**Kick-off: table-mounted SCARA robot arm, four axes**

Our customers assemble small electronic and mechanical goods on their own lines. They run the robots two shifts a day and mend them with their own fitters, so repairs must be possible with hand tools at the machine. We plan 1,500 arms a year.

**Work**
- Reach 400 mm, lift stroke 150 mm, payload 5 kg.
- Reach in to 135 mm from the first axis, swing 125° either side of straight ahead, and turn the part 300° either way.
- The bare tool end travels from at least 100 mm above the mounting face to 30 mm below it.
- Press parts home with 100 N.
- Carry 2 kg sideways over 300 mm in 0.3 s, and lift 5 kg through the full stroke in 0.3 s.
- Repeatability ±0.02 mm.

**Fit**
- Table: four M8 bolts on a 150 mm square, and two 6 mm dowels 120 mm apart.
- Grippers clamp on a round 16 mm h7 stem, 30 mm long.
- On the table the base stays within 250 x 190 mm, sockets included, mating plugs not. Everything stays below a 650 mm guard roof.
- At most 16 kg, so that one fitter can lift it.
- Grippers need three 6 mm air lines and fifteen signal lines, available on the arm.

**Supply and safety**
- The drive electronics sit in a separate cabinet on 220 V single phase, 800 W.
- Dry indoor use, IP20.
- A power cut must not let the load fall.
- The arm knows its position at switch-on without a homing move, and keeps it through servicing.

**Making it**
We turn, mill, grind, weld, and cut and bend sheet. Regular suppliers forge, extrude, mould plastics and rubber, cast by all the common methods, stamp, print, coat, build circuit boards, and sell drives, bearings and other standard parts.

---

**What a 0.3 s carry asks of the joints**

At full stretch, 300 mm sideways is a swing of 0.77 rad. Done in 0.3 s, half speeding up and half braking, it takes 4 × 0.77 / 0.3² = 34 rad/s². I estimate the outer arm at 6.6 kg, centred 300 mm from the shoulder. With 2 kg at 400 mm that gives 6.6 × 0.3² + 2 × 0.4² = 0.9 kg m², or about 1.0 with the arms' own spread. The shoulder needs about 34 N m, plus what its own rotor takes. The elbow needs about 14 N m to bring the outer arm along.

Standing still with 5 kg, the stretched arm tilts the shoulder bearing with about 40 N m.

**Two equal links, with the tall one on top**

Links of 200 and 200 mm, with the elbow folding to 145°, reach in to 2 × 200 × cos 72.5° = 120 mm. Links of 250 and 150 mm with the same fold stop at 153 mm and miss the target.

The outer arm carries the lift, so it is tall: 203 mm to the top of its cover. Hung under the inner arm, it would need a column higher by about that much. I put it on top. The inner arm's underside is at 162 mm and the outer arm's at 194 mm. The tool end then travels from 116 mm above the table to 34 mm below it.

**Shoulder and elbow: motor, reducer and bearing on one axis**

Belts or planetary gears would bring stretch or backlash into the two joints with the longest lever. Strain wave units with a built-in crossed roller bearing keep both small. At 50:1, a 6,000 rpm motor turns the joint at 720°/s.

- The shoulder has a 400 W motor (1.27 N m) and a size 20 unit. The reducer limits it to about 44 N m continuous and 73 N m peak.
- The elbow has a 200 W motor and a size 17 unit, about 26 and 44 N m.

The shoulder motor hangs in the column and ends 32 mm above the table, so it takes no footprint of its own. The elbow motor stands on the outer arm. Moving it to the base would save 0.9 kg × 0.2² = 0.036 kg m², under 4% of the shoulder's load, and would put a long belt into the elbow.

**One shaft that lifts and turns**

A separate screw beside a splined quill would need a second guide and a crosshead. I use one hollow 16 mm ball screw spline shaft, which is also the gripper stem. A rotary spline nut turns it and a rotary screw nut lifts it. The price is that the lift motor must follow every turn of the roll axis.

The lift has a 100 W motor, a belt of 30 to 45 teeth and a lead of 16 mm. It runs at 4,000 rpm × 16 mm = 1.07 m/s. The motor's 0.32 N m gives 0.32 × 1.5 × 2π / 0.016 = 188 N before losses, about 170 N after. A spring-applied brake of the same torque holds 188 N against 53 N of payload and shaft.

The roll has a second 100 W motor with the same brake, and two belts, 16 to 74 and 18 to 72 teeth, 18.5:1 in all. At a 12 N m peak the slow belt pulls 12 / 0.0344 = 350 N. At 20 N per mm that takes 17.5 mm of width, so it is 20 mm wide. The fast belt pulls 85 N and is 9 mm wide.

**Three castings carry the loads**

Base, inner arm and outer arm are gravity die cast in A356. At 1,500 sets a year metal dies are kept busy, while pressure dies would be hard to justify. Milling from solid would turn most of the outer arm into chips. The dies ask for 1 to 2° of draft and 1.5 mm of stock on the working faces. Reducer seats, the lower nut's seat and the tops of the motor cheeks are then milled.

Stiffness governs the inner arm. Its pocketed span sees about 7 MPa under payload and outer arm.

Flanges, the three large pulleys and the nut plate are 6061, turned or milled. These pulleys come from toothed bar, so no teeth are cut. Brackets and panels are laser-cut steel, bent where needed. The arm cover is moulded ABS with 2.5 mm walls, because its double curves, screw well and insert bosses then come in one shot. A second moulding, the hood over the shaft, is glued to it.

**Cables past two joints**

The motor shafts fill the middle of both reducers, so cables cannot pass there without hollow motors, or offset ones and more belts. A 34 mm conduit arches from the base to the top of the outer arm instead. The outer arm can turn 285° either way against the base, so each conduit end turns on an acetal swivel. Under each end the harness is tied to a steel anchor, so that it twists along the conduit and not at its plugs.

Motor power enters through one locking connector and signals through a screened D-sub. Three air unions and a 15-pin socket are on the base's rear plate, and the same again on the arm.

**Keeping the position through a battery change**

All four motors have multi-turn absolute encoders, backed by a 3.6 V cell behind the rear plate. While the cell is out, 0.94 F in the arm feeds them: 0.4 mA for 25 minutes costs 0.0004 × 1,500 / 0.94 = 0.64 V.

**Order of assembly and repair**

The shoulder drive is built on its flange and lowered into the column, and the inner arm is bolted on. The outer arm is completed on the bench: elbow drive, spline nut, idler with its belt, motors, screw nut, then the shaft from below. It is bolted to the inner arm before cover, conduit and panels go on.

For repair, the user panel lifts off with the conduit once two in-line plugs and the lamp and button tabs are parted, and the cover follows with its hood. All belt-tension screws are reached from above. The rear plate draws out 70 mm with its leads plugged in, which frees the cell.

**Check against the brief**

- Reach 400 mm, inner reach 120 mm, swing ±140°, roll ±360°: met, each by itself. Together, 135 mm out at 125°, the tool end is 135 × sin 55° = 111 mm off the base's middle and clears its 85 mm half width; whether the arm clears the conduit there has to be worked out. With the arm swung far round, it cannot fold fully toward the rear: the conduit stands in the outer arm's way, and the base's rear box is higher than the raised tool end. The controller must refuse every pose that brings the outer arm, the shaft or its gripper within 10 mm of either.
- Stroke 150 mm: met. At the bottom the upper collar has at most 2 mm left before its buffer.
- Tool end from +116 to −34 mm: met.
- Payload 5 kg: to be tested. The drives bear it, but the bearings' moment ratings must still be checked against the 40 N m and what fast moves add to it.
- Press force 100 N: the lift gives 170 N. With the arm's weight against it, the push tilts the bearings less than arm and payload do at rest, so it is settled by the same check of their ratings. The inner arm's pocketed span gives about 100 × (348³ − 247³) / (3 × 72,000 × 83,000) = 0.15 mm at the tool.
- Carry and lift times: the torque is there. The lift needs 89 N for payload and shaft, plus the share of the rotating parts, against a 450 N peak. Both times are to be tested.
- Repeatability: to be tested.
- Two shifts a day: not shown. The life of reducers, belts, nuts and twisting harness has to be calculated for a working cycle.
- Table holes for M8 on a 150 mm square and 6 mm dowels 120 mm apart, stem 16 h7 and 30 mm long, three 6 mm air lines and 15 signal lines: met.
- Base 225 x 170 mm with sockets: met. Height: to be tested. It is 568 mm with the arm straight, but at full swing the conduit's ends come from 305 to 137 mm apart and its crown rises.
- Mass: 4.8 + 1.6 + 6.6 + 1.1 = about 14 kg, met on estimate.
- Power: to be tested. The motors' ratings add up to 400 + 200 + 100 + 100 = 800 W at their shafts, before losses; what counts is the draw over a working cycle.
- IP20: met. Once the shaft is more than 81 mm down, its top lies below the cover's 38 mm mouth, and a little lower a 12.5 mm probe could enter an open one. So a closed hood stands over the mouth. The raised shaft needs 81 mm in it, its upward overrun 15 mm and a buffer squeezed flat 3 mm, 99 in all; the hood is 101 mm high inside. The widest opening left is the (38 − 16) / 2 = 11 mm ring round the shaft, below. The hood shuts the shaft's bore, so gripper lines run outside, from the user panel.
- Load held without power: met. The lift's brake holds the screw nut, but the load still tries to wind the shaft down through the roll axis, with 53 × 0.016 / 2π = 0.13 N m. The drag there is an estimated 0.3 N m, and a load must not hang on friction. So the roll motor has a brake too, which holds 0.32 × 18.5 = 5.9 N m at the shaft.
- Position kept: met at switch-on. Through a cell change of 25 minutes, with the signal plug joined, it is open: a worn cell leaves the 0.94 F below 3.6 V, and what remains after the 0.64 V drop must be checked against the encoders' lowest backup voltage. With that plug parted, three encoders live on the 0.94 F for about 35 minutes, if that check allows. For longer repairs each arm is to come with a service plug, not in the model yet, which has a 3.6 V cell of its own and fits the arm's half of the signal plug. At 0.3 mA its 2.4 Ah last 2,400 / 0.3 = 8,000 hours. It must go on within the 35 minutes, or the three zeros have to be set again. The base's cell is cut off meanwhile, so neither cell can charge the other. Missed when a motor, belt or reducer is changed: that axis then loses its zero. A notch in the nose helps to set the arms in line; lift and roll need a setting gauge, still to be designed.
- Hand-tool repair: partly missed. Two belts encircle the shaft, so changing them means drawing it down out of the screw nut, while a sleeve takes its place to keep the balls in. Its tip then hangs about 110 mm below the table face, so the arm must reach over the table's edge. Instead, the tip should stand on the table while the screw nut and its plate are wound up off the shaft onto the sleeve; this has to be tried. The cover needs room as well: with the shaft lowered, it must still rise 190 mm to clear the conduit bracket, and its hood then reaches 489 + 190 = 679 mm, above the 650 mm guard roof. Whether it can be tipped out under the roof has to be tried too. Failing that, the hood must be screwed on instead of glued, and come off first: the cover then reaches 397 + 190 = 587 mm.

Other weak spots:
- The shoulder's rubber stops take only a slow overrun. At full speed the arm with 2 kg brings ½ × 1.0 × 12.6² = 79 J, and steel meets steel.
- The elbow's last stop is a bare screw. This stop and the shoulder's must be sized to hold the arm at full speed with 5 kg, or it can break through and hit someone.
- The fast roll belt, at 42 N a span, loads its motor shaft with up to 84 N, which must be checked against the motor's data sheet.

**What the arm still lacks**

Stronger stops, the service plug and the setting gauge are not yet in the model that follows, and they hold up its release. So do the trial of the new belt change and the other tests and checks left open above.

design.py (build123d, millimetres) builds the pieces and their assembly, and ends with product, the parts list, where each made piece names the folder of its shop programs. Its other words: bodies: what moves as one, the first standing still; joins: how the copies of a body hold; joints: a tree, each at 0 in the pose drawn; couples: gears, screws, belts and cables; cables: drawn only; order: each copy with the way it comes from, and how far; show: about six seconds of the product at work; stands: false if it is held, hung or bolted down; mounted: what a wall, door or bench holds; carries: the load of its use; yearly: how many are made in a year; spec: the ratings, loads, sizes and flows of such a product; drives: what moves each axis; tools: tool points with their payload; unit: two parts of one bought reducer or screw. Part 1 of 4:

FILE: design.py
"""Four-axis table SCARA robot: 400 mm reach, 150 mm stroke, 5 kg."""

from functools import cache
from math import acos, asin, atan2, cos, degrees, hypot, pi, radians, sin, sqrt, tan

from build123d import *


def circle_of(d, count, start=0.0):
    return [(d / 2 * cos(radians(start + 360 * k / count)), d / 2 * sin(radians(start + 360 * k / count))) for k in range(count)]


def both_sides(*spots):
    return [(x, side * y) for x, y in spots for side in (-1, 1)]


def shifted(spots, x, y=0):
    return [(a + x, b + y) for a, b in spots]


def slope(angle):
    return tan(radians(angle))


def belt_span(length, *teeth):
    """Centre distance of two pulleys under a belt of that pitch length."""
    free = length - BELT_PITCH * sum(teeth) / 2
    return (free + sqrt(free**2 - 2 * (BELT_PITCH * (teeth[0] - teeth[1]) / pi) ** 2)) / 4


# ---- Skeleton. Heights are above the table; the arm points to -x.
LINK_1, LINK_2, STROKE = 200, 200, 150
J1_RANGE, J2_RANGE, J4_RANGE = 140, 145, 360
INNER_Z, OUTER_Z = 162, 194  # undersides of the two arms
SHAFT_D, SHAFT_BORE, SHAFT_L, TIP_Z = 16, 11, 350, 116
CONDUIT_D, CONDUIT_X, CROWN_Z = 34, 105, 568

# ---- Shop sizes
PITCH = {3: 0.5, 4: 0.7, 5: 0.8, 8: 1.25, 10: 1.5}
TAP_DRILL = {3: 2.5, 4: 3.3, 5: 4.2, 8: 6.8, 10: 8.5}
CLEAR = {3: 3.4, 4: 4.5, 5: 5.5, 8: 9}
SINK_D = {3: 6, 4: 8, 5: 10}  # counterbores
THREAD_L = {3: 8, 4: 9.5, 5: 10, 10: 16}  # blind threads
POINT = 140  # of the drills
LEAD_IN, FIT = 0.5, 0.03  # chamfer; play taken off a spigot
STOCK, CAST_R, EDGE_BREAK = 1.5, 1.5, 0.4  # of castings: machining stock, least fillet, chamfer round their milled faces
SHEET, BRACKET_T = 1.5, 2  # both are bent at a radius of one thickness
CLINCH_D, STUD_D, WASHER_T, LUG_T = 4.2, 3, 0.8, 0.8  # holes for M3 clinch nuts, standoffs and studs; M4 washer; earth lug

# ---- Base: origin on J1, on the table
FOOT_T, FOOT_FRONT, FOOT_W, FOOT_R, FOOT_REAR_R = 12, 68, 170, 28, 12
BOLT_X, BOLT_SQUARE = -35, 150
FOOT_BOLTS = both_sides((BOLT_X, BOLT_SQUARE / 2), (BOLT_X + BOLT_SQUARE, BOLT_SQUARE / 2))
FOOT_DOWELS, FOOT_DOWEL_D = both_sides((-50, 60)), 6
FOOT_EARTHS = both_sides((89, BOLT_SQUARE / 2))
COLUMN_D, COLUMN_H, BOX_H, BOX_REAR, BOX_R, BASE_DRAFT = 117, 147, 132, 135, 5, 1
COLUMN_BLEND, COLUMN_BLEND_ARC = 3, 60  # where the column leaves the box: radius, and degrees to each side
SKIRT_T, SKIRT_BEVEL, SKIRT_LOW, SKIRT_HIGH = 2, 2.5, 22, 124
SKIRT_SWEEP = [(0, SKIRT_LOW), (44, 31), (73, 47), (95, 69), (109, 90), (118, 112), (123, 121), (131, SKIRT_HIGH)]
BASE_WALL, REAR_WALL, NECK_T, NECK_D = 7, 7, 16, 90
ROOM_CORNER = 5.5  # the core reaches far into the rear corners, so that they freeze with the walls
WINDOW_W, WINDOW_LOW, WINDOW_HIGH, HARNESS_HOLE, HARNESS_SLOT = 80, 18, 118, 42.5, 39
FLOOR_R, FLOOR_REAR, FLOOR_RECESS = 62.5, 130, 4
FLOOR_SCREWS = [(-58, 0), *both_sides((10, 58), (100, 58))]
POSTS, POST_D, POST_H, POST_BOSS = both_sides((87, 46)), 16, 15, 17  # J1 meets their buffers at 140.6 degrees, and is solid on their screws at 143.8
BUFFER_D, BUFFER_BORE, BUFFER_T = 24, 12, 8

# ---- Connector plate: places on its back are (y, height above the table)
PLATE_W, PLATE_LOW, PLATE_HIGH, PLATE_TOP_W, PLATE_FRONT = 98, 4, 126, 60, 77
PLATE_SCREWS = [(y, z) for z in (10, 66, 120) for y in (-44, 44)]
PLATE_TOP_SCREWS = both_sides((129, 24))
REAR_UNIONS = [(-26, z) for z in (60, 80, 100)]
REAR_DSUB, SIGNAL_DSUB, CELL_AT, PLATE_EARTH = (-6, 76), (12, 76), (29, 81), (0, 108)
INLET_AT, INLET_CUT, INLET_HOLES = (0, 33), (57, 21), both_sides((-35, 8.75), (35, 8.75))  # size 10A housing
SHELL_E, SHELL_A, DSUB_CUT_W, DSUB_RISE = 25, 33.3, 11.4, 6.2  # D-sub shells, by the span of their holes
JACK_D, JACK_PITCH, JACK_HEX, JACK_L = 2.85, 0.635, 4.75, 6  # jack posts 4-40 UNC
UNION_THREAD, UNION_NUT, KNOB_THREAD = 12, (14, 4), 8  # miniature bulkhead unions for 6 mm tube, M12 x 1
FITTING_D, FITTING_H, FITTING_MOUTH, FITTING_SOCKET, FITTING_BORE, FITTING_PCD, FITTING_GRUB_Z = 42, 35, 37, 23, 28, 35, 30.5
SWIVEL_BORE, SWIVEL_PLAY, SWIVEL_NOSE, SWIVEL_COLLAR = 25, 0.3, 3.5, 2
HOSE_TAIL_D, HOSE_TAIL_L = 28, 31  # for corrugated conduit of size 29, bore 28.3
RIB_D, RIB_W, RIB_PITCH, RIBS, LOCK_SLIT = 31.4, 1.1, 3.3, 5, 1.5  # the lock ring's ribs, which lie in the conduit's corrugations
ANCHOR_X, ANCHOR_W, ANCHOR_L, ANCHOR_NOTCH = 18, 14, 59, (1.5, 6)  # harness anchor, from the fitting's origin
TIE_W, TIE_T, BUNDLE_TIE_Z, PLUG_TIE_Z = 4.8, 1.2, -23, -52
ENCODER_BOARD, ENCODER_BOARD_X, ENCODER_BOARD_HOLES = (64, 60), 66, both_sides((-28, 26), (28, 26))
ENCODER_PLUGS = {"J1": (-2, -8), "J2": (20, -18), "J3": (-22.5, 12), "J4": (-7.5, 12), "J5": (7.5, 12), "J6": (22.5, 12)}  # controller, cell, encoders of J1 to J4
BOARD_T, STANDOFF_L = 1.6, 10

# ---- Shoulder and elbow drives
SERVO = dict(side=60, flange=8, pilot=50, pcd=70, shaft=14, reach=30)  # 60 mm servo flange
WRIST_SERVO = dict(side=40, flange=5, pilot=30, pcd=46, shaft=8, reach=25)  # 40 mm servo flange
PILOT_H, PILOT_DEPTH, J1_BODY, J2_BODY, WRIST_BODY, ENCODER_L, WRIST_ENCODER_L, BRAKE_L = 3, 3.5, 82, 60, 46, 26, 18, 26
RATIO, RING_HOLES, SPLINE_HOLES, O_CORDS = 50, 12, 16, (1, 1.5)
SIZE_20 = dict(ring=90, spline=70, flex=51, length=30, ring_screws=circle_of(84, RING_HOLES), spline_screws=circle_of(62, SPLINE_HOLES, 180 / SPLINE_HOLES), seals=(55, 74))  # hat-type strain wave unit
SIZE_17 = dict(ring=80, spline=60, flex=43, length=26, ring_screws=circle_of(74, RING_HOLES), spline_screws=circle_of(54, SPLINE_HOLES), seals=(46, 64))
HUB_D, HUB_FROM, HUB_TO, KEY_W, KEY_L, KEY_AT = 24, 4, 30.5, 5, 16, 19  # along the motor's shaft, from its face
SEAL_D, SEAL_T, SEAL_FROM, SEAL_LAND = 35, 5, 5, 28
RETAINER_D, RETAINER_T = 22, 3
FLANGE_T, FLANGE_SPIGOT, FLANGE_RECESS, FLANGE_PCD, FLANGE_SINK, SCREW_SINK = 9, 7, 3, 104, 5.5, 4.5
ADAPTER_D, ADAPTER_FLATS, ADAPTER_T, ADAPTER_SPIGOT, ADAPTER_SPIGOT_H = 86, 64, 9, 42, 8
ADAPTER_SEAL, ADAPTER_GROOVE = (39, 1.5), (39.7, -5, -3)  # O-ring, squeezed 23%; diameter and walls of its groove
ADAPTER_SCREWS = both_sides((-12, 35.5), (12, 35.5))

# ---- Inner arm: origin on J1, on its underside
ARM_W, ARM_H, SHOULDER_D, SHOULDER_H, SHOULDER_BLEND, ARM_DRAFT, ARM_SINK = 88, 30, 102, 33, 40, 2, 3.5
ARM_WAIST = 78  # half way along; it keeps 2 off the conduit's fitting when J1's stop is solid
ARM_SKIN, ARM_WALL, ARM_RIB, ARM_POCKET = 6, 8, 6, (-153, -52)
J1_STOP_X, STOP_BOSS_D, STOP_WASHER_T = -100, 18, 2.5

# ---- Outer arm and all that it carries: origin on J2, on its underside
BULGE, CORE_BULGE = 4, 1  # of the flanks, half way along
CHASSIS_R, CHASSIS_DRAFT, RIM_H, NOSE_RIM_H, RIM_STEP = 51.5, 1.5, 10, 19, (-187, -182)
TAIL_X, TAIL_W, TAIL_LEAN = 55.5, 50, 1
J2_STOP_X = -88  # meets the inner arm's flank at 147.6 degrees
ZERO_NOTCH = (4, 1.4)  # down the nose, for setting the arms in line: diameter and depth
FLOOR_T, HUB_H, HUB_RECESS, NOSE_SEAT, IDLER_PAD, STOP_BOSS_H = 6, 11, 2, 12, 8, 16
CHEEK_Y, CHEEK_T, CHEEK_H, ROLL_CHEEK_H, WEB_T, WEB_H, LIP_R, LIP_H = 41, 9, 78, 67, 4, 42, 48, 23
CHASSIS_POCKET, IDLER_BED, IDLER_WELL, PULLEY_ROOM = (-101, -49), (-162, -103, 65, 10), (23, 3), 73
CHASSIS_EARTH, EARTH_BOSS_D, EARTH_PAD, EARTH_WASHER_T = (-72, -20), 12, 8, 0.4

# ---- Lift and roll drives
BELT_PITCH, PITCH_LINE, BELT_BACK = 3, 0.38, 1.26  # 3GT belts, which bear 20 N of working pull for each mm of width
GROOVE_DEPTH, GROOVE_R, GROOVE_MOUTH, TOOTH_R = 1.14, 0.85, 2.3, 0.25  # 3GT groove
ROLL_TEETH, IDLER_TEETH, PINION_TEETH, SPLINE_TEETH, LIFT_TEETH, SCREW_TEETH, LEAD = 16, 74, 18, 72, 30, 45, 16
SPLINE_BELT, ROLL_BELT, LIFT_BELT = (288, 20, 27), (291, 9, 49), (300, 9, 61)  # pitch length, width, lower edge; at peak they pull 350, 90 and 60 N
IDLER_X = -LINK_2 + belt_span(SPLINE_BELT[0], SPLINE_TEETH, PINION_TEETH)
ROLL_X = IDLER_X + belt_span(ROLL_BELT[0], IDLER_TEETH, ROLL_TEETH)
LIFT_X = -LINK_2 + belt_span(LIFT_BELT[0], SCREW_TEETH, LIFT_TEETH)
RING_D, RING_FLANGE, RING_FLANGE_T, RING_L, RING_PCD = 48, 64, 6, 21, 56  # rotary nuts of size 1616
SPLINE_NUT = dict(d=36, length=50, proud=12, screws=circle_of(28, 6))
SCREW_NUT = dict(d=32, length=45, proud=10, screws=circle_of(25, 6))
PULLEY_WEB, SPLINE_PULLEY, SPLINE_PULLEY_DISH, SCREW_PULLEY_H, PULLEY_BORE = 6, (-4, 18), 54, 15, 17
IDLER_D, BEARING_D, BEARING_W, BEARING_RACE, BEARING_Z = 10, 30, 14, 16, 2.5  # double-row bearing 3200; heights are above the housing's foot
PINION_GRIP, PINION_BOSS, IDLER_HEAD, IDLER_SCREWS = 0.02, (14, 1), (26, 4), circle_of(19, 4, 45)
IDLER_NUT, IDLER_PITCH, IDLER_RELIEF = (18, 4), 0.75, (8.8, 1.5)  # lock nut KM 0 on M10 x 0.75
HOUSING_D, HOUSING_H, HOUSING_LIP, HOUSING_FOOT, HOUSING_FLATS, HOUSING_FOOT_T, HOUSING_RAMP = 36, 18, 26, 62, 43, 7, 2.5
HOUSING_SCREWS, TENSION_SCREW, HOUSING_SLOT = both_sides((-5, 25)), (-25.5, 0), 3
CLIP_GROOVE, CLIP_T, CLIP_PLAY = (31.4, 1.3), 1.2, 0.1  # DIN 472, size 30
IDLER_PULLEY_H, IDLER_WEB, IDLER_RIM, IDLER_HOLE = 10, 3, 61, 8
MOTOR_PLATE, MOTOR_PLATE_T, MOTOR_SLOT, MOTOR_SLOTS = (44, 94), 4, 4, both_sides((-10, CHEEK_Y), (10, CHEEK_Y))
MOTOR_EYES = both_sides((17, 27))  # a spring balance draws each motor plate back by these
PULLEY_GRUB_TURNS = (0, 90)  # the first set screw of each motor pulley stands on its shaft's flat
NUT_PLATE_R, NUT_PLATE_REAR, NUT_PLATE_CORNER, NUT_PLATE_T = 45, 42, 15, 8
DOWEL_D, DOWEL_L, DOWEL_DEPTH, DOWEL_SLOT = 4, 16, 9, 1
NUT_PLATE_SCREWS, NUT_PLATE_DOWELS = both_sides((0, CHEEK_Y), (24, CHEEK_Y)), both_sides((12, CHEEK_Y))
CUSHION_D, CUSHION_BORE, CUSHION_T = 32, 18, 3

# ---- Shaft end and collars
TOOL_END, COLLAR_D, COLLAR_H, COLLAR_SCREW_X, COLLAR_SEAT, COLLAR_SLIT = 30, 35, 10, -12, 4, 1.5

# ---- Covers
SEAM, COVER_WALL, COVER_H, KNEE_H, BACK_SLOPE, BROW_X, BROW_SLOPE, BROW_R = 0.5, 2.5, 203, 149, 23, -27, 17, 4
COVER_FILLET = COVER_WALL / 2  # in every hollow corner between the cover's walls
CORE_ROWS = [(0, 51.2), (70, 49.7), (136, 45.7), (215, 33.5)]  # height, radius of the plan's ends
SHIELD_R, SHIELD_DRAFT, BEVEL_LAP = 52.2, 1.2, 1.5  # the lap: how far the bevel runs on into the core, short of the brow
# The bevel round each shield, unrolled: distance round the cover from abreast of J2, and height
CREASE_LOW = [(-194, 0), (-190, 28), (-179, 58), (-159, 89), (-134, 116), (-100, 144), (-67, 164), (-34, 177), (0, 185), (37, 188.5), (74, 189)]
CREASE_HIGH = [(-195.5, 0), (-192, 28.5), (-181.5, 59.5), (-162.5, 91.5), (-138, 120.5), (-105, 150.5), (-72.5, 176), (-39, 195), (-3, 204), (36, 207.5), (74, 208)]
HUMP_W, HUMP_R, HUMP_FLARE = 66, 14, 10
HUMP_ROWS = [(42, -158, 63), (20, -116, 55), (-2, -90, 45)]  # depth under the top, x of its front, slope there off upright
TURRET_D, TURRET_H, TURRET_DRAFT, TURRET_MOUTH, TURRET_BLEND = 45, 191, 12, 38, 3
HOOD_H, HOOD_D, HOOD_DRAFT, HOOD_LAP, HOOD_PLAY = 101, 38, 1, 8, 0.2  # height and upper bore are inside; its foot laps the turret
WELL_X, WELL_D, COVER_POST_L = -163, 9, 70
TOP_HOLE, TOP_WINDOW, TOP_WINDOW_W, INSERT_D, INSERT_L = 44, (-80, -18), 54, 4, 4
CUP_D, CUP_H, CUP_MOUTH, DECK_D, DECK_H, DECK_TAIL, DECK_RIM, CUP_WALL, CUP_DRAFT = 58, 23, 38, 70, 7, (51, 28), 7.5, 2, 2
CUP_TAIL_SCREWS, CUP_NOSE_SCREWS, CUP_THREAD = both_sides((58.5, 16.5)), [(-39, 0), *both_sides((17.5, 34.5))], 7

# ---- User panel and the bracket behind it: places on their backs are (y, height)
PANEL_W, PANEL_LOW, PANEL_TOP_W, PANEL_FRONT, PANEL_SHOULDER = 44, 12, 61, -89, (24, 15)
PANEL_BACK_SCREWS = [(y, z) for z in (21, 50, 130) for y in (-14, 14)]
PANEL_REAR_SCREWS, PANEL_FRONT_SCREWS = both_sides((9, 26)), both_sides((-84.5, 11))
TOP_UNIONS = [(-59, 17), (-41, -2), (-30, 17)]
TOP_DSUB, LAMP_AT, BUTTON_AT, PANEL_EARTH = (-73, -9), (-57, -17), (-28, -18), (-74, 20)
BRACKET_W, BRACKET_TOE, BRACKET_NECK, BRACKET_HIGH, BRACKET_SCREWS = 38, 35, 20, 137, both_sides((41, 14))  # a driver passes the neck
BRACKET_HEAD, BRACKET_FORK, BRACKET_GAP, BRACKET_THROAT = (30, 15), 3, 34, 21  # the head's width, and its depth down the slope
BRAKE_BOARD, BRAKE_BOARD_Z, BRAKE_BOARD_HOLES = (40, 54), 133, [(0, -22), (0, 10)]
BRAKE_PLUGS = {"J1": (0, 2), "J2": (0, -14), "J3": (-13, -6), "J4": (13, -6), "J5": (0, 21), "J6": (13, -19)}  # controller, lift brake, button, lamp, encoders' backup, roll brake
PLUG_PITCH, PLUG_T, PLUG_L, PLUG_TOP, POWER_WAYS, SIGNAL_WAYS = 3, 8, 25, -48, 14, 20  # the harness's in-line plugs

# ---- What follows from these
J1_MOTOR_Z = COLUMN_H - FLANGE_SPIGOT
J1_SPLINE_AT = FLANGE_SPIGOT + FLANGE_T - FLANGE_RECESS  # from the motor's face
J2_MOTOR_Z = HUB_H + ADAPTER_T
J2_SPLINE_AT = J2_MOTOR_Z - HUB_RECESS
J1_RECESS = J1_MOTOR_Z + J1_SPLINE_AT + SIZE_20["length"] - INNER_Z  # its floor, in the inner arm
J2_RECESS = OUTER_Z + HUB_RECESS - SIZE_17["length"] - INNER_Z
PINION_Z = BEARING_Z + BEARING_W
IDLER_HEAD_Z = PINION_Z + PINION_BOSS[1] + SPLINE_BELT[1] + 3
IDLER_END, IDLER_JOURNAL = BEARING_Z - IDLER_NUT[1] - 0.5, BEARING_Z + 1
WELL_Z = CHEEK_H + NUT_PLATE_T + COVER_POST_L
CLIP_Z = BEARING_Z - CLIP_PLAY - CLIP_GROOVE[1]
IDLER_HOLES = circle_of(2 * TENSION_SCREW[0], 4)
HOUSING_SEAT = BEARING_D - 0.015  # N7
RAMP_Z = HOUSING_FOOT_T - HOUSING_RAMP
FITTING_SCREWS, GRUB_TURNS = circle_of(FITTING_PCD, 4, 45), range(45, 360, 90)
CONDUIT_END, LOCK_L = FITTING_H - FITTING_SOCKET + SWIVEL_COLLAR, (RIBS - 1) * RIB_PITCH + RIB_W
BUNDLE_X = ANCHOR_X - SWIVEL_BORE / 2  # where the harness lies when it is tied to its anchor
POWER_W, SIGNAL_W = (ways / 2 * PLUG_PITCH + 1 for ways in (POWER_WAYS, SIGNAL_WAYS))
POWER_PLUG, SIGNAL_PLUG = (ANCHOR_X - POWER_W / 2, -PLUG_T / 2), (ANCHOR_X - SIGNAL_W / 2, PLUG_T / 2)
CUP_SCREWS = CUP_TAIL_SCREWS + CUP_NOSE_SCREWS
INLET_SCREWS = shifted(INLET_HOLES, *INLET_AT)
FLOOR_STANDOFFS, BRACKET_STANDOFFS = shifted(ENCODER_BOARD_HOLES, ENCODER_BOARD_X), shifted(BRAKE_BOARD_HOLES, 0, BRAKE_BOARD_Z)
FLANGE_SCREWS, ELBOW_SCREWS = circle_of(FLANGE_PCD, 6, 30), shifted(SIZE_17["ring_screws"], -LINK_1)
SERVO_SCREWS, WRIST_SCREWS = circle_of(SERVO["pcd"], 4, 45), circle_of(WRIST_SERVO["pcd"], 2, 45)
RING_SCREWS, NUT_PLATE_THREADS = circle_of(RING_PCD, 6), circle_of(RING_PCD, 6, 30) + [(WELL_X + LINK_2, 0)]
ROLL_PLATE_SCREWS, LIFT_PLATE_SCREWS = shifted(MOTOR_SLOTS, ROLL_X), shifted(MOTOR_SLOTS, LIFT_X)
CHEEK_THREADS, CHEEK_DOWELS = LIFT_PLATE_SCREWS + shifted(NUT_PLATE_SCREWS, -LINK_2), shifted(NUT_PLATE_DOWELS, -LINK_2)
CHASSIS_M5 = shifted([*HOUSING_SCREWS, TENSION_SCREW], IDLER_X)  # these are tapped through the outer arm's floor
CHASSIS_M4 = ADAPTER_SCREWS + BRACKET_SCREWS + shifted(RING_SCREWS, -LINK_2)
CHASSIS_M3 = shifted(CUP_TAIL_SCREWS, -LINK_2) + [CHASSIS_EARTH]

UP = (Align.CENTER, Align.CENTER, Align.MIN)
CUT = Mode.SUBTRACT
CENTRE = [(0, 0)]


# ---------------------------------------------------------------- Features that many pieces share

def level(z):
    return Plane.XY.offset(z)


def under(z):
    """A face at height z that looks down; places on it are given as seen from above."""
    return Plane((0, 0, z), x_dir=(1, 0, 0), z_dir=(0, 0, -1))


def back_face(x, z=0, lean=0):
    """A face that looks to the rear; places on it are (y, height)."""
    return Plane((x, 0, z), x_dir=(0, 1, 0), z_dir=(cos(radians(lean)), 0, sin(radians(lean))))


def places(plane, spots):
    flip = -1 if plane.z_dir.Z < -0.5 else 1
    return [plane.location * Pos(x, flip * y) for x, y in spots]


def disc(d, z0, z1, spots=CENTRE, mode=Mode.ADD):
    with Locations(*[(x, y, min(z0, z1)) for x, y in spots]):
        Cylinder(d / 2, abs(z1 - z0), align=UP, mode=mode)


def cone(d0, z0, d1, z1, spots=CENTRE, mode=Mode.ADD):
    with Locations(*[(x, y, z0) for x, y in spots]):
        Cone(d0 / 2, d1 / 2, z1 - z0, align=UP, mode=mode)


def block(x0, x1, y0, y1, z0, z1, mode=Mode.ADD):
    with Locations((x0, y0, z0)):
        Box(x1 - x0, y1 - y0, z1 - z0, align=Align.MIN, mode=mode)


def outline(plane, corners):
    """A polygon on the plane; a third number rounds that corner."""
    area = sum(a[0] * b[1] - a[1] * b[0] for a, b in zip(corners, [*corners[1:], corners[0]]))
    with BuildSketch() as sketch:
        Polygon(*[c[:2] for c in corners[:: 1 if area > 0 else -1]], align=None)
        for x, y, r in (c for c in corners if len(c) > 2):
            fillet(sketch.vertices().sort_by_distance((x, y, 0))[0], r)
    return plane * sketch.face()


def oblong(x0, x1, y0, y1, r):
    return [(x0, y0, r), (x1, y0, r), (x1, y1, r), (x0, y1, r)]


def mirrored(half):
    """A whole outline from its half on the +y side."""
    return [*half, *[(x, -y, *r) for x, y, *r in half[::-1]]]


def rounded(x0, x1, width, r, z):
    return outline(level(z), oblong(x0, x1, -width / 2, width / 2, r))


def slots(z, spots, span, width):
    with BuildSketch(level(z)) as sketch:
        with Locations(*spots):
            SlotCenterToCenter(span, width)
    return sketch.sketch


def hexagon(flats, z):
    with BuildSketch(level(z)) as sketch:
        RegularPolygon(flats / 2, 6, major_radius=False)
    return sketch.sketch


def dee(r, rear, z, corner):
    """A half round in front, run out straight to the rear."""
    with BuildSketch(level(z)) as sketch:
        with BuildLine():
            ThreePointArc((0, r), (-r, 0), (0, -r))
            FilletPolyline((0, -r), (rear, -r), (rear, r), (0, r), radius=corner)
        make_face()
    return sketch.sketch


def pear(r0, r1, span, z):
    """Two circles, span apart along x, and their tangents."""
    c = (r0 - r1) / span
    s = sqrt(1 - c * c)
    with BuildSketch(level(z)) as sketch:
        with BuildLine():
            ThreePointArc((r0 * c, r0 * s), (-r0, 0), (r0 * c, -r0 * s))
            Line((r0 * c, -r0 * s), (span + r1 * c, -r1 * s))
            ThreePointArc((span + r1 * c, -r1 * s), (span + r1, 0), (span + r1 * c, r1 * s))
            Line((span + r1 * c, r1 * s), (r0 * c, r0 * s))
        make_face()
    return sketch.sketch


def across(corners, mode=Mode.ADD, width=240):
    """A side view (x, z), run across y."""
    extrude(outline(Plane.XZ.offset(-width / 2), corners), amount=width, mode=mode)


def turned(corners, mode=Mode.ADD):
    """A half section (diameter, z), turned about z."""
    revolve(outline(Plane.XZ, [(d / 2, z) for d, z in corners]), Axis.Z, mode=mode)


def sunk(plane, spots, steps):
    """Holes into the face, each of the steps (diameter, depth)."""
    with BuildPart(mode=Mode.PRIVATE) as tool:
        turned([(0, 0), *[(d, -depth) for d, depth in steps], *([(0, -steps[-1][1])] if steps[-1][0] else [])])
    with Locations(*places(plane, spots)):
        add(tool.part, mode=CUT)


def drilled(plane, spots, d, depth):
    sunk(plane, spots, [(d, 0), (d, depth)])


def seat(plane, spots, d, depth):
    """A bore with its lead-in."""
    sunk(plane, spots, [(d + 2 * LEAD_IN, 0), (d, LEAD_IN), (d, depth)])


def counterbored(plane, spots, m, sink, depth, broken=False):
    mouth = [(SINK_D[m] + 2 * EDGE_BREAK, 0), (SINK_D[m], EDGE_BREAK)] if broken else [(SINK_D[m], 0)]
    sunk(plane, spots, [*mouth, (SINK_D[m], sink), (CLEAR[m], sink), (CLEAR[m], depth)])


def drill_depth(m, depth):
    return depth + 2 * PITCH[m]


def drill_tip(d):
    return d / 2 / slope(POINT / 2)


def tapped(plane, spots, m, depth):
    """Blind threads, with the tap drill's hole beyond them."""
    core, deep = TAP_DRILL[m], drill_depth(m, depth)
    sunk(plane, spots, [(m, 0), (m, depth), (core, depth), (core, deep), (0, deep + drill_tip(core))])


def reamed(plane, spots, d, depth):
    """Blind H7 holes, with the drill's hole beyond them."""
    sunk(plane, spots, [(d, 0), (d, depth), (d - 0.2, depth), (d - 0.2, depth + 1), (0, depth + 1 + drill_tip(d - 0.2))])


def edges_at(part, z):
    return [e for e in part.edges() if abs(e.bounding_box().min.Z - z) < 1e-3 and abs(e.bounding_box().max.Z - z) < 1e-3]


def underside(part):
    return part.faces().filter_by(Plane.XY).sort_by(Axis.Z)[0]


def rims(face):
    """The edges of the face's outline and of its pockets, without its round holes."""
    return [edge for wire in face.wires() if len(wire.edges()) > 2 for edge in wire.edges()]


def creases(part, hollow):
    """The edges above z = 1 where two faces meet at an angle: in a hollow, or else on a ridge."""
    sides = {}
    for face in part.faces():
        for edge in face.edges():
            sides.setdefault(edge, []).append((face.normal_at(edge @ 0.5), edge % 0.5))
    turn = lambda a, b: a[0].cross(b[0]).dot(a[1]) * (-1 if hollow else 1)
    return [edge for edge, pair in sides.items() if len(pair) == 2 and turn(*pair) > 0.1 and (edge @ 0.5).Z > 1]


def folded(path, t, width):
    """A strip of sheet whose inner face runs through the path (x, z), bending left."""
    rights = [Vector(b[1] - a[1], a[0] - b[0]).normalized() for a, b in zip(path, path[1:])]
    mitres = [(a + b) / (1 + a.dot(b)) for a, b in zip([rights[0], *rights], [*rights, rights[-1]])]
    outer = [(x + t * m.X, z + t * m.Y) for (x, z), m in zip(path, mitres)]
    bent = lambda line, r: [line[0], *[(*p, r) for p in line[1:-1]], line[-1]]
    across(bent(path, t) + bent(outer, 2 * t)[::-1], width=width)


# ---------------------------------------------------------------- Base

def column_r(z):
    return COLUMN_D / 2 + (COLUMN_H - z) * slope(BASE_DRAFT)


def cast_rear(z):
    return BOX_REAR + STOCK + (BOX_H - z) * slope(BASE_DRAFT)


def skirt_side(out):
    """The outline of the raised skirt on a plane so far outside the base's flank: it sinks outward, which bevels its edge."""
    drop, far = out / SKIRT_T * SKIRT_BEVEL, BOX_REAR + 30
    on = lambda x, z: Vector(x, column_r(z) + out, z)
    edge = Edge.make_spline([on(x + (drop / 2 if x else 0), z - drop) for x, z in SKIRT_SWEEP], tangents=[Vector(1, 0, 0)] * 2)
    return Face(Wire([edge, *Wire.make_polygon([edge @ 1, on(far, SKIRT_HIGH - drop), on(far, 0), on(0, 0), edge @ 0], close=False).edges()]))


@cache
def base_skin():
    """The base's outside as cast."""
    top, far, eave = COLUMN_H + STOCK, BOX_REAR + 30, BOX_H - 2 * BOX_R
    with BuildPart() as base:
        side = loft([skirt_side(-SKIRT_T), skirt_side(SKIRT_T)], ruled=True)
        revolve(side.faces().sort_by(Axis.X)[0], Axis.Z, 180)
        mirror(side, Plane.XZ)
        cone(2 * column_r(0), 0, 2 * column_r(top), top)
        extrude(outline(Plane.YZ, [(-column_r(0), 0), (column_r(0), 0), (column_r(BOX_H), BOX_H, BOX_R), (-column_r(BOX_H), BOX_H, BOX_R)]), amount=far)
        block(-far, far, -far, far, -STOCK, FOOT_T)
        fillet([e for e in edges_at(base, FOOT_T) if e.bounding_box().size.Y < FOOT_W and abs(e.center().Y) < FOOT_W / 2 and e.center().X < BOX_REAR], 3)
        foot = mirrored([(-FOOT_FRONT, FOOT_W / 2, FOOT_R), (cast_rear(-STOCK), FOOT_W / 2, FOOT_REAR_R)])
        extrude(outline(level(-STOCK), foot), amount=top + STOCK + 1, taper=BASE_DRAFT, mode=Mode.INTERSECT)
        corner, out = column_r(BOX_H), 2 * COLUMN_BLEND
        blend = [(corner - 1, BOX_H - 1), (corner + out, BOX_H - 1), (corner + out, BOX_H), (corner, BOX_H, COLUMN_BLEND), (column_r(BOX_H + out), BOX_H + out), (corner - 1, BOX_H + out)]
        revolve(outline(Plane.XZ.rotated((0, 0, -COLUMN_BLEND_ARC)), blend), Axis.Z, 2 * COLUMN_BLEND_ARC)
        across([(far, eave), (cast_rear(eave), eave), (cast_rear(BOX_H), BOX_H, BOX_R), (BOX_REAR - 10, BOX_H), (BOX_REAR - 10, top), (far, top)], CUT)
    return base.part


@cache
def base_room():
    """What the die's core leaves hollow."""
    ceiling, neck, top = BOX_H - BASE_WALL, COLUMN_H - NECK_T, COLUMN_H + STOCK
    with BuildPart() as room:
        extrude(dee(column_r(0) - BASE_WALL, BOX_REAR - REAR_WALL + 1, 0, ROOM_CORNER), amount=ceiling, dir=(0, 0, 1), taper=BASE_DRAFT)
        fillet(edges_at(room, ceiling), 3)
        for x, y in POSTS:
            extrude(outline(level(BOX_H - POST_BOSS), oblong(x - 8, x + 8, *sorted((y * 0.82, y * 1.5)), 7)), amount=POST_BOSS, taper=-3, mode=CUT)
        cone(2 * (column_r(ceiling) - BASE_WALL - 3), ceiling - 5, 2 * (column_r(ceiling) - BASE_WALL - 3.5), neck)
        fillet(edges_at(room, neck), CAST_R)
        cone(NECK_D - 2 * STOCK, neck, NECK_D - 2 * STOCK - 1.5, top)
        cone(HARNESS_HOLE + 0.8, ceiling - 5, HARNESS_HOLE, BOX_H, [(CONDUIT_X, 0)])
        with BuildPart() as recess:
            extrude(dee(FLOOR_R + 2.2, FLOOR_REAR + 2.2, -STOCK, 7), amount=FLOOR_RECESS + STOCK, dir=(0, 0, 1), taper=5)
            fillet(edges_at(recess, FLOOR_RECESS), CAST_R)
    return room.part


def base_window():
    """The opening behind the connector plate, and the slot through which the plate draws out with its harness; a slide forms both."""
    end = BOX_REAR + 35
    with BuildPart() as window:
        extrude(outline(back_face(BOX_REAR - 15), oblong(-WINDOW_W / 2 + 0.5, WINDOW_W / 2 - 0.5, WINDOW_LOW + 0.5, WINDOW_HIGH - 0.5, 6)), amount=end - BOX_REAR + 15, taper=-3)
        extrude(outline(back_face(CONDUIT_X + 8), oblong(-HARNESS_SLOT / 2, HARNESS_SLOT / 2, WINDOW_HIGH - 10, BOX_H + 5, 2)), amount=end - CONDUIT_X - 8, taper=-3)
    return window.part


@cache
def faced_base():
    """The casting with its foot, its rear and the top of its column milled."""
    with BuildPart() as base:
        add(base_skin())
        add(base_room(), mode=CUT)
        add(base_window(), mode=CUT)
        block(-FOOT_W, BOX_REAR, -FOOT_W, FOOT_W, 0, COLUMN_H, Mode.INTERSECT)
    return base.part


def rear_face(part):
    return part.faces().filter_by(Plane.YZ).sort_by(Axis.X)[-1]


def rear_edges(part):
    """Those that are square: along the top and at the foot's corners the rear runs out into cast rounds."""
    return [e for e in rear_face(part).edges() if abs(e.center().Y) < FOOT_W / 2 - FOOT_REAR_R / 2 and e.bounding_box().min.Z < BOX_H - BOX_R / 2]


def make_base():
    with BuildPart() as base:
        add(faced_base())
        chamfer([*rims(underside(base)), *rear_edges(base), max(edges_at(base, COLUMN_H), key=lambda e: e.length)], EDGE_BREAK)
        seat(level(COLUMN_H), CENTRE, NECK_D, NECK_T + 1)
        tapped(level(COLUMN_H), FLANGE_SCREWS, 5, THREAD_L[5])
        drilled(level(BOX_H), POSTS, 8, POST_BOSS)
        drilled(level(BOX_H), PLATE_TOP_SCREWS, 3, BOX_H - WINDOW_HIGH + 1)
        for spots, d in ((FOOT_BOLTS, CLEAR[8]), (FOOT_DOWELS, FOOT_DOWEL_D), (FOOT_EARTHS, 4)):
            drilled(under(0), spots, d, FOOT_T)
        tapped(under(FLOOR_RECESS), FLOOR_SCREWS, 3, THREAD_L[3])
        drilled(back_face(BOX_REAR), PLATE_SCREWS, 3, REAR_WALL + 4)
    return base.part


def make_floor_plate():
    with BuildPart() as plate:
        extrude(dee(FLOOR_R, FLOOR_REAR, 0, 5), amount=SHEET, dir=(0, 0, 1))
        drilled(level(SHEET), FLOOR_SCREWS, CLEAR[3], SHEET)
        drilled(level(SHEET), FLOOR_STANDOFFS, CLINCH_D, SHEET)
    return plate.part


def fitting_holes(plane, start):
    drilled(plane, CENTRE, FITTING_BORE, SHEET)
    drilled(plane, circle_of(FITTING_PCD, 4, start), CLEAR[3], SHEET)


def dsub_holes(at, span=SHELL_E):
    return [(at[0], at[1] + side * span / 2) for side in (-1, 1)]


def cut_out(at, wide, high):
    return oblong(at[0] - wide / 2, at[0] + wide / 2, at[1] - high / 2, at[1] + high / 2, 2)


def dsub_cut(at, span=SHELL_E):
    return cut_out(at, DSUB_CUT_W, span - 6)


PLATE_PATH = [(BOX_REAR - CONDUIT_X, PLATE_HIGH - BOX_H - 5), (BOX_REAR - CONDUIT_X, 0), (0, 0)]
PLATE_BACK = oblong(-PLATE_W / 2, PLATE_W / 2, PLATE_LOW, PLATE_HIGH, 3)
PLATE_TOP = [(0, PLATE_TOP_W / 2), (PLATE_FRONT - CONDUIT_X, PLATE_TOP_W / 2, 8)]


def make_connector_plate():
    """Origin: under its top, on the conduit's axis."""
    back = back_face(BOX_REAR - CONDUIT_X + SHEET, -BOX_H)
    with BuildPart() as plate:
        folded(PLATE_PATH, SHEET, PLATE_TOP_W)
        extrude(outline(back, PLATE_BACK), amount=-SHEET)
        extrude(outline(level(0), mirrored(PLATE_TOP)), amount=SHEET)
        fitting_holes(level(SHEET), 0)
        drilled(level(SHEET), shifted(PLATE_TOP_SCREWS, -CONDUIT_X), CLEAR[3], SHEET)
        drilled(back, PLATE_SCREWS + dsub_holes(REAR_DSUB) + dsub_holes(SIGNAL_DSUB, SHELL_A), CLEAR[3], SHEET)
        drilled(back, REAR_UNIONS, UNION_THREAD + 0.4, SHEET)
        drilled(back, INLET_SCREWS, CLINCH_D, SHEET)
        drilled(back, [PLATE_EARTH], STUD_D, SHEET)
        for corners in (cut_out(INLET_AT, *INLET_CUT), dsub_cut(REAR_DSUB), dsub_cut(SIGNAL_DSUB, SHELL_A)):
            extrude(outline(back, corners), amount=-SHEET, mode=CUT)
    return plate.part


def make_conduit_fitting():
    mouth, floor = FITTING_MOUTH, FITTING_H - FITTING_SOCKET
    with BuildPart() as fitting:
        turned([(FITTING_BORE + 2, 0), (FITTING_D - 1, 0), (FITTING_D, 0.5), (FITTING_D, FITTING_H - 0.5), (FITTING_D - 1, FITTING_H), (mouth + 1, FITTING_H), (mouth, FITTING_H - 0.5), (mouth, floor), (FITTING_BORE, floor), (FITTING_BORE, 1)])
        tapped(under(0), FITTING_SCREWS, 3, THREAD_L[3])
        for turn in GRUB_TURNS:
            with Locations(Rot(0, 0, turn) * Pos(FITTING_D / 2, 0, FITTING_GRUB_Z)):
                Cylinder(2, 12, rotation=(0, 90, 0), mode=CUT)
    return fitting.part


def make_conduit_swivel():
    """Turns in the fitting. Its tail backs the conduit against the lock ring, and its nose lines the hole in the sheet. Origin: the fitting's."""
    body, nose, floor, top = FITTING_MOUTH - SWIVEL_PLAY, FITTING_BORE - SWIVEL_PLAY, FITTING_H - FITTING_SOCKET, CONDUIT_END + HOSE_TAIL_L
    with BuildPart() as swivel:
        turned([(SWIVEL_BORE + 2 * LEAD_IN, -SWIVEL_NOSE), (nose - 2 * LEAD_IN, -SWIVEL_NOSE), (nose, LEAD_IN - SWIVEL_NOSE), (nose, floor), (body, floor), (body, CONDUIT_END), (HOSE_TAIL_D, CONDUIT_END),
                (HOSE_TAIL_D, top - LEAD_IN), (HOSE_TAIL_D - 2 * LEAD_IN, top), (SWIVEL_BORE + 2 * LEAD_IN, top), (SWIVEL_BORE, top - LEAD_IN), (SWIVEL_BORE, LEAD_IN - SWIVEL_NOSE)])
    return swivel.part


def make_lock_ring():
    """Sprung over the conduit's last corrugations. In the fitting's socket it cannot open, and it turns under the four set screws."""
    body = FITTING_MOUTH - SWIVEL_PLAY
    with BuildPart() as ring:
        turned([(RIB_D, 0), (body - 2 * LEAD_IN, 0), (body, LEAD_IN), (body, LOCK_L), (RIB_D, LOCK_L)])
        for k in range(1, RIBS):
            disc(CONDUIT_D + SWIVEL_PLAY, (k - 1) * RIB_PITCH + RIB_W, k * RIB_PITCH, mode=CUT)
        block(-body, 0, -LOCK_SLIT / 2, LOCK_SLIT / 2, 0, LOCK_L, CUT)
    return ring.part


ANCHOR_PATH = [(ANCHOR_X, -ANCHOR_L), (ANCHOR_X, -2 * SHEET), (ANCHOR_X - 3, -2 * SHEET)]
ANCHOR_FOOT = [(ANCHOR_X - 2, 13.5), (13.5, 16), (8, 16, 2)]


def make_harness_anchor():
    """Hangs on two of the fitting's screws. The harness is tied to it, so that it twists along the conduit and not at its plugs. Origin: the fitting's."""
    deep, high = ANCHOR_NOTCH
    with BuildPart() as anchor:
        folded(ANCHOR_PATH, SHEET, ANCHOR_W)
        extrude(outline(level(-2 * SHEET), mirrored(ANCHOR_FOOT)), amount=SHEET)
        drilled(level(-SHEET), CENTRE, FITTING_BORE + 0.4, SHEET)
        drilled(level(-SHEET), FITTING_SCREWS[::3], CLEAR[3], SHEET)
        for z, y in both_sides((BUNDLE_TIE_Z, ANCHOR_W / 2), (PLUG_TIE_Z, ANCHOR_W / 2)):
            extrude(outline(back_face(ANCHOR_X), oblong(y - deep, y + deep, z - high / 2, z + high / 2, 0.5)), amount=SHEET, mode=CUT)
    return anchor.part


def make_stop_sleeve():
    with BuildPart() as sleeve:
        turned([(CLEAR[8], 0), (POST_D, 0), (POST_D, POST_H), (CLEAR[8], POST_H)])
    return sleeve.part


def make_ring(d, bore, t):
    with BuildPart() as ring:
        disc(d, 0, t)
        disc(bore, 0, t, mode=CUT)
    return ring.part


def make_stop_buffer():
    """90 Shore A, stretched over the knurled head of an M8 cap screw."""
    return make_ring(BUFFER_D, BUFFER_BORE, BUFFER_T)


def make_board(size, holes):
    with BuildPart() as board:
        extrude(rounded(-size[0] / 2, size[0] / 2, size[1], 2, 0), amount=BOARD_T)
        drilled(level(BOARD_T), holes, 3.2, BOARD_T)
    return board.part


def make_encoder_board():
    return make_board(ENCODER_BOARD, ENCODER_BOARD_HOLES)


def make_brake_board():
    return make_board(BRAKE_BOARD, BRAKE_BOARD_HOLES)


# ---------------------------------------------------------------- Shoulder and elbow

def motor_seat(plane, depth):
    """The pilot of a 60 mm servo, the seal's seat and the way for the wave generator's hub."""
    pilot, step, floor = SERVO["pilot"], PILOT_DEPTH, SEAL_FROM + SEAL_T
    sunk(plane, CENTRE, [(pilot + 2 * LEAD_IN, 0), (pilot, LEAD_IN), (pilot, step), (SEAL_D + 2 * LEAD_IN, step), (SEAL_D, step + LEAD_IN), (SEAL_D, floor), (SEAL_LAND, floor), (SEAL_LAND, depth)])


def make_shoulder_flange():
    """Origin: on the face that lies on the column."""
    spigot, low = NECK_D - FIT, -FLANGE_SPIGOT
    with BuildPart() as flange:
        turned([(0, low), (spigot - 2 * LEAD_IN, low), (spigot, low + LEAD_IN), (spigot, 0), (COLUMN_D, 0), (COLUMN_D, FLANGE_T - LEAD_IN), (COLUMN_D - 2 * LEAD_IN, FLANGE_T), (0, FLANGE_T)])
        seat(level(FLANGE_T), CENTRE, SIZE_20["spline"], FLANGE_RECESS)
        motor_seat(under(low), J1_SPLINE_AT)
        counterbored(under(low), SIZE_20["spline_screws"], 3, SCREW_SINK, J1_SPLINE_AT)
        tapped(under(low), SERVO_SCREWS, 4, THREAD_L[4])
        counterbored(level(FLANGE_T), FLANGE_SCREWS, 5, FLANGE_SINK, FLANGE_T)
    return flange.part


def make_elbow_flange():
    spigot, low, (groove, z0, z1) = ADAPTER_SPIGOT - FIT, -ADAPTER_SPIGOT_H, ADAPTER_GROOVE
    with BuildPart() as flange:
        turned([(0, low), (spigot - 2 * LEAD_IN, low), (spigot, low + LEAD_IN), (spigot, 0), (ADAPTER_D, 0), (ADAPTER_D, ADAPTER_T), (0, ADAPTER_T)])
        block(-ADAPTER_FLATS / 2, ADAPTER_FLATS / 2, -ADAPTER_D, ADAPTER_D, low, ADAPTER_T, Mode.INTERSECT)
        turned([(groove, z0), (ADAPTER_D, z0), (ADAPTER_D, z1), (groove, z1)], CUT)
        motor_seat(level(ADAPTER_T), ADAPTER_T - low)
        drilled(level(ADAPTER_T), SERVO_SCREWS, 4, ADAPTER_T)
        drilled(level(ADAPTER_T), ADAPTER_SCREWS, CLEAR[4], ADAPTER_T)
    return flange.part


def make_retainer():
    return make_ring(RETAINER_D, CLEAR[5], RETAINER_T)


# ---------------------------------------------------------------- Inner arm

def inner_arm_plan(z):
    """Round about J2, with hollow flanks that blend into the shoulder."""
    sag = (ARM_W - ARM_WAIST) / 2
    turn = 2 * atan2(sag, LINK_1 / 2)
    x, y = ARM_W / 2 * sin(turn), ARM_W / 2 * cos(turn)
    with BuildSketch(level(z)) as sketch:
        with BuildLine():
            ThreePointArc((-x, y), (-LINK_1 / 2, ARM_WAIST / 2), (x - LINK_1, y))
            ThreePointArc((x - LINK_1, y), (-LINK_1 - ARM_W / 2, 0), (x - LINK_1, -y))
            ThreePointArc((x - LINK_1, -y), (-LINK_1 / 2, -ARM_WAIST / 2), (-x, -y))
            Line((-x, -y), (-x, y))
        make_face()
        Circle(SHOULDER_D / 2 - 0.2)
        fillet(sketch.vertices().filter_by_position(Axis.X, -SHOULDER_D / 2, 0), SHOULDER_BLEND)
    return sketch.sketch


@cache
def inner_arm_skin():
    """The inner arm's outside as cast: drafted both ways from half height."""
    mid, lean = ARM_H / 2, 2 * slope(ARM_DRAFT)
    with BuildPart() as arm:
        parting = inner_arm_plan(mid)
        extrude(parting, amount=mid, dir=(0, 0, 1), taper=ARM_DRAFT)
        extrude(-parting.face(), amount=mid + STOCK, dir=(0, 0, -1), taper=ARM_DRAFT)
        fillet(edges_at(arm, ARM_H), 1)
        turned([(0, -STOCK), (SHOULDER_D - lean * (mid + STOCK), -STOCK), (SHOULDER_D, mid), (SHOULDER_D - lean * (SHOULDER_H - mid), SHOULDER_H), (0, SHOULDER_H)])
        fillet(edges_at(arm, SHOULDER_H), 1)
        fillet([e for e in edges_at(arm, ARM_H) if e.geom_type == GeomType.CIRCLE and ARM_W / 2 < e.radius < SHOULDER_D / 2], CAST_R)
    return arm.part


@cache
def inner_arm_rooms():
    """What the die hollows from below (shoulder recess, four ribbed pockets) and from above (elbow recess)."""
    deep, half = ARM_H - ARM_SKIN, ARM_WAIST / 2 - ARM_WALL
    with BuildSketch(level(-STOCK)) as pockets:
        with Locations((sum(ARM_POCKET) / 2, 0)):
            Rectangle(ARM_POCKET[1] - ARM_POCKET[0], 2 * half)
        with Locations((J1_STOP_X, 0)):
            Rectangle(2 * LINK_1, ARM_RIB, mode=CUT)
            Rectangle(ARM_RIB, 2 * ARM_W, mode=CUT)
            Circle(STOP_BOSS_D / 2, mode=CUT)
        fillet(pockets.vertices(), 4)
    with BuildPart() as below:
        extrude(pockets.sketch, amount=deep + STOCK, dir=(0, 0, 1), taper=ARM_DRAFT)
        cone(SIZE_20["ring"] - 2 * STOCK, -STOCK, SIZE_20["ring"] - 2 * STOCK - 2, J1_RECESS - STOCK)
        fillet(edges_at(below, deep) + edges_at(below, J1_RECESS - STOCK), 2)
        cone(SIZE_20["spline"] - 6, J1_RECESS - STOCK, SIZE_20["spline"] - 10, SHOULDER_H - ARM_SKIN)
        fillet(edges_at(below, SHOULDER_H - ARM_SKIN), 2)
    with BuildPart() as above:
        cone(SIZE_17["ring"] - 2 * STOCK - 2, J2_RECESS + STOCK, SIZE_17["ring"] - 2 * STOCK, ARM_H)
        fillet(edges_at(above, J2_RECESS + STOCK), 2)
        cone(SIZE_17["spline"] - 10, ARM_SKIN, SIZE_17["spline"] - 6, J2_RECESS + STOCK)
        fillet(edges_at(above, ARM_SKIN), CAST_R)
    return below.part, above.part.moved(Pos(-LINK_1, 0))


@cache
def faced_inner_arm():
    """The casting with its underside milled."""
    with BuildPart() as arm:
        add(inner_arm_skin())
        add(inner_arm_rooms(), mode=CUT)
        split(bisect_by=level(0))
    return arm.part


def make_inner_arm():
    elbow = (-LINK_1, 0)
    with BuildPart() as arm:
        add(faced_inner_arm())
        chamfer(rims(underside(arm)), EDGE_BREAK)
        seat(under(0), CENTRE, SIZE_20["ring"], J1_RECESS)
        seat(level(ARM_H), [elbow], SIZE_17["ring"], ARM_H - J2_RECESS)
        counterbored(level(SHOULDER_H), SIZE_20["ring_screws"], 3, ARM_SINK, SHOULDER_H - J1_RECESS, broken=True)
        counterbored(under(0), ELBOW_SCREWS, 3, ARM_SINK, J2_RECESS, broken=True)
        tapped(under(0), [(J1_STOP_X, 0)], 10, THREAD_L[10])
    return arm.part


# ---------------------------------------------------------------- Outer arm

def flank(bulge):
    """Radius of the arc that bows so far between the two axes, and its half angle."""
    r = (LINK_2**2 / 4 + bulge**2) / (2 * bulge)
    return r, asin(LINK_2 / 2 / r)


def plan(r, z, bulge=BULGE):
    """The outer arm from above: round about J2 and about the shaft, with bowed flanks."""
    x, y = r * sin(flank(bulge)[1]), r * cos(flank(bulge)[1])
    with BuildSketch(level(z)) as sketch:
        with BuildLine():
            ThreePointArc((x, -y), (r, 0), (x, y))
            ThreePointArc((x, y), (-LINK_2 / 2, r + bulge), (-LINK_2 - x, y))
            ThreePointArc((-LINK_2 - x, y), (-LINK_2 - r, 0), (-LINK_2 - x, -y))
            ThreePointArc((-LINK_2 - x, -y), (-LINK_2 / 2, -r - bulge), (x, -y))
        make_face()
    return sketch.sketch


def rim_line(gap):
    """The seam between outer arm and cover in side view, from nose to tail."""
    return [(-300, NOSE_RIM_H + gap), (RIM_STEP[0] + gap, NOSE_RIM_H + gap), (RIM_STEP[1] + gap, RIM_H + gap), (100, RIM_H + gap)]

def side_beam():
    """Three cheeks and the web between them, on the strip of floor that takes their fillet."""
    lean = 2 * slope(CHASSIS_DRAFT)
    with BuildPart() as beam:
        block(-LINK_2 - 9, ROLL_X + 19, CHEEK_Y - 8.5, CHEEK_Y + 8.5, FLOOR_T, RIM_H)
        for x, span, high in ((ROLL_X, 20, ROLL_CHEEK_H), (LIFT_X, 20, CHEEK_H), (-LINK_2 + 12, 24, CHEEK_H)):
            extrude(slots(RIM_H, [(x, CHEEK_Y)], span, CHEEK_T + lean * (high - RIM_H)), amount=high + STOCK - RIM_H, taper=CHASSIS_DRAFT)
        extrude(slots(RIM_H, [((ROLL_X - LINK_2) / 2, CHEEK_Y)], LINK_2 + ROLL_X - 20, WEB_T + lean * (WEB_H - RIM_H)), amount=WEB_H - RIM_H, taper=CHASSIS_DRAFT)
        fillet([e for e in edges_at(beam, RIM_H) if e.length < LINK_2 / 2 and e.bounding_box().size.Y < 15], CAST_R)
    return beam.part


@cache
def outer_arm_casting():
    """A slab with two side beams, whose cheeks carry the nut plate and the motor plates."""
    nose = (-LINK_2, 0)
    with BuildPart() as pocket:
        extrude(rounded(*CHASSIS_POCKET, 2 * CHEEK_Y - 20, 10, FLOOR_T), amount=LIP_H, taper=-10)
        cone(EARTH_BOSS_D + 0.5, FLOOR_T, EARTH_BOSS_D, EARTH_PAD + STOCK, [CHASSIS_EARTH], CUT)
        cone(STOP_BOSS_D - 1, FLOOR_T, STOP_BOSS_D - 2, STOP_BOSS_H, [(J2_STOP_X, 0)], CUT)
        fillet(edges_at(pocket, FLOOR_T), CAST_R)
    with BuildPart() as arm:
        extrude(plan(CHASSIS_R, -STOCK), amount=LIP_H, dir=(0, 0, 1), taper=CHASSIS_DRAFT)
        extrude(rounded(0, TAIL_X, TAIL_W, 5, -STOCK), amount=LIP_H, taper=CHASSIS_DRAFT)
        across([*rim_line(0), (100, 40), (-300, 40)], CUT)
        with BuildPart(mode=Mode.PRIVATE) as lip:
            cone(2 * LIP_R, NOSE_RIM_H, 2 * LIP_R - 0.6, LIP_H, [nose])
            across([(-300, 0), (-LINK_2 - 12, 0), (-LINK_2 - 20, 40), (-300, 40)], Mode.INTERSECT)
        add(lip.part)
        with BuildPart(mode=Mode.PRIVATE) as dish:
            extrude(dee(LIP_R - 4, 40, RIM_H, 4).moved(Pos(*nose)), amount=LIP_H, dir=(0, 0, 1), taper=-3)
            fillet(edges_at(dish, RIM_H), CAST_R)
        add(dish.part, mode=CUT)
        disc(STOP_BOSS_D, RIM_H, STOP_BOSS_H, [(J2_STOP_X, 0)])
        add(pocket.part, mode=CUT)
        add([side_beam(), side_beam().mirror(Plane.XZ)])
        extrude(rounded(-ADAPTER_FLATS / 2 - 1, TAIL_X - 4, ADAPTER_D + 1, 30, RIM_H) & plan(CHASSIS_R - 3.5, RIM_H), amount=HUB_H + STOCK - RIM_H, dir=(0, 0, 1), taper=5)
        cone(RING_FLANGE + 1, RIM_H, RING_FLANGE, NOSE_SEAT + STOCK, [nose])
        cone(RING_D - 2 * STOCK - 1.5, -STOCK, RING_D - 2 * STOCK, NOSE_SEAT + STOCK, [nose], CUT)
        cone(ADAPTER_SPIGOT - 2 * STOCK - 1.5, -STOCK, ADAPTER_SPIGOT - 2 * STOCK, HUB_H + STOCK, mode=CUT)
        cone(ZERO_NOTCH[0], -STOCK, ZERO_NOTCH[0] + 1.4, LIP_H, [(ZERO_NOTCH[1] - ZERO_NOTCH[0] / 2 - CHASSIS_R - LINK_2, 0)], CUT)
    return arm.part


@cache
def faced_outer_arm():
    """The casting with its underside and the tops of its cheeks milled."""
    with BuildPart() as arm:
        add(outer_arm_casting())
        block(-300, 100, -100, 100, 0, CHEEK_H, Mode.INTERSECT)
    return arm.part


def make_outer_arm():
    nose = (-LINK_2, 0)
    with BuildPart() as arm:
        add(faced_outer_arm())
        chamfer(rims(underside(arm)), EDGE_BREAK)
        block((ROLL_X + LIFT_X) / 2, 0, -100, 100, ROLL_CHEEK_H, CHEEK_H, CUT)
        block(-ADAPTER_FLATS / 2 - 2, TAIL_X, -ADAPTER_D, ADAPTER_D, HUB_H, HUB_H + STOCK, CUT)
        disc(PULLEY_ROOM, NOSE_SEAT, CHEEK_H, [nose], CUT)
        extrude(rounded(*IDLER_BED, IDLER_PAD), amount=RIM_H - IDLER_PAD, mode=CUT)
        drilled(level(IDLER_PAD), [(IDLER_X, 0)], *IDLER_WELL)
        disc(EARTH_BOSS_D + 5, EARTH_PAD, EARTH_PAD + STOCK, [CHASSIS_EARTH], CUT)  # milled, and left bare of paint
        seat(level(NOSE_SEAT), [nose], RING_D, NOSE_SEAT)
        seat(level(HUB_H), CENTRE, ADAPTER_SPIGOT, HUB_H)
        seat(under(0), CENTRE, SIZE_17["spline"], HUB_RECESS)
        counterbored(level(HUB_H), SIZE_17["spline_screws"], 3, SCREW_SINK, HUB_H)
        drilled(under(0), CHASSIS_M5, 5, IDLER_PAD)
        drilled(under(0), CHASSIS_M4, 4, NOSE_SEAT)
        drilled(under(0), CHASSIS_M3, 3, IDLER_PAD)
        tapped(under(0), shifted(CUP_NOSE_SCREWS, -LINK_2), 3, CUP_THREAD)
        drilled(under(0), [(J2_STOP_X, 0)], 10, STOP_BOSS_H)
        tapped(level(CHEEK_H), CHEEK_THREADS, 4, THREAD_L[4])
        tapped(level(ROLL_CHEEK_H), ROLL_PLATE_SCREWS, 4, THREAD_L[4])
        reamed(level(CHEEK_H), CHEEK_DOWELS, DOWEL_D, DOWEL_DEPTH)
    return arm.part


# ---------------------------------------------------------------- Lift and roll

def pulley_d(teeth):
    return teeth * BELT_PITCH / pi - 2 * PITCH_LINE
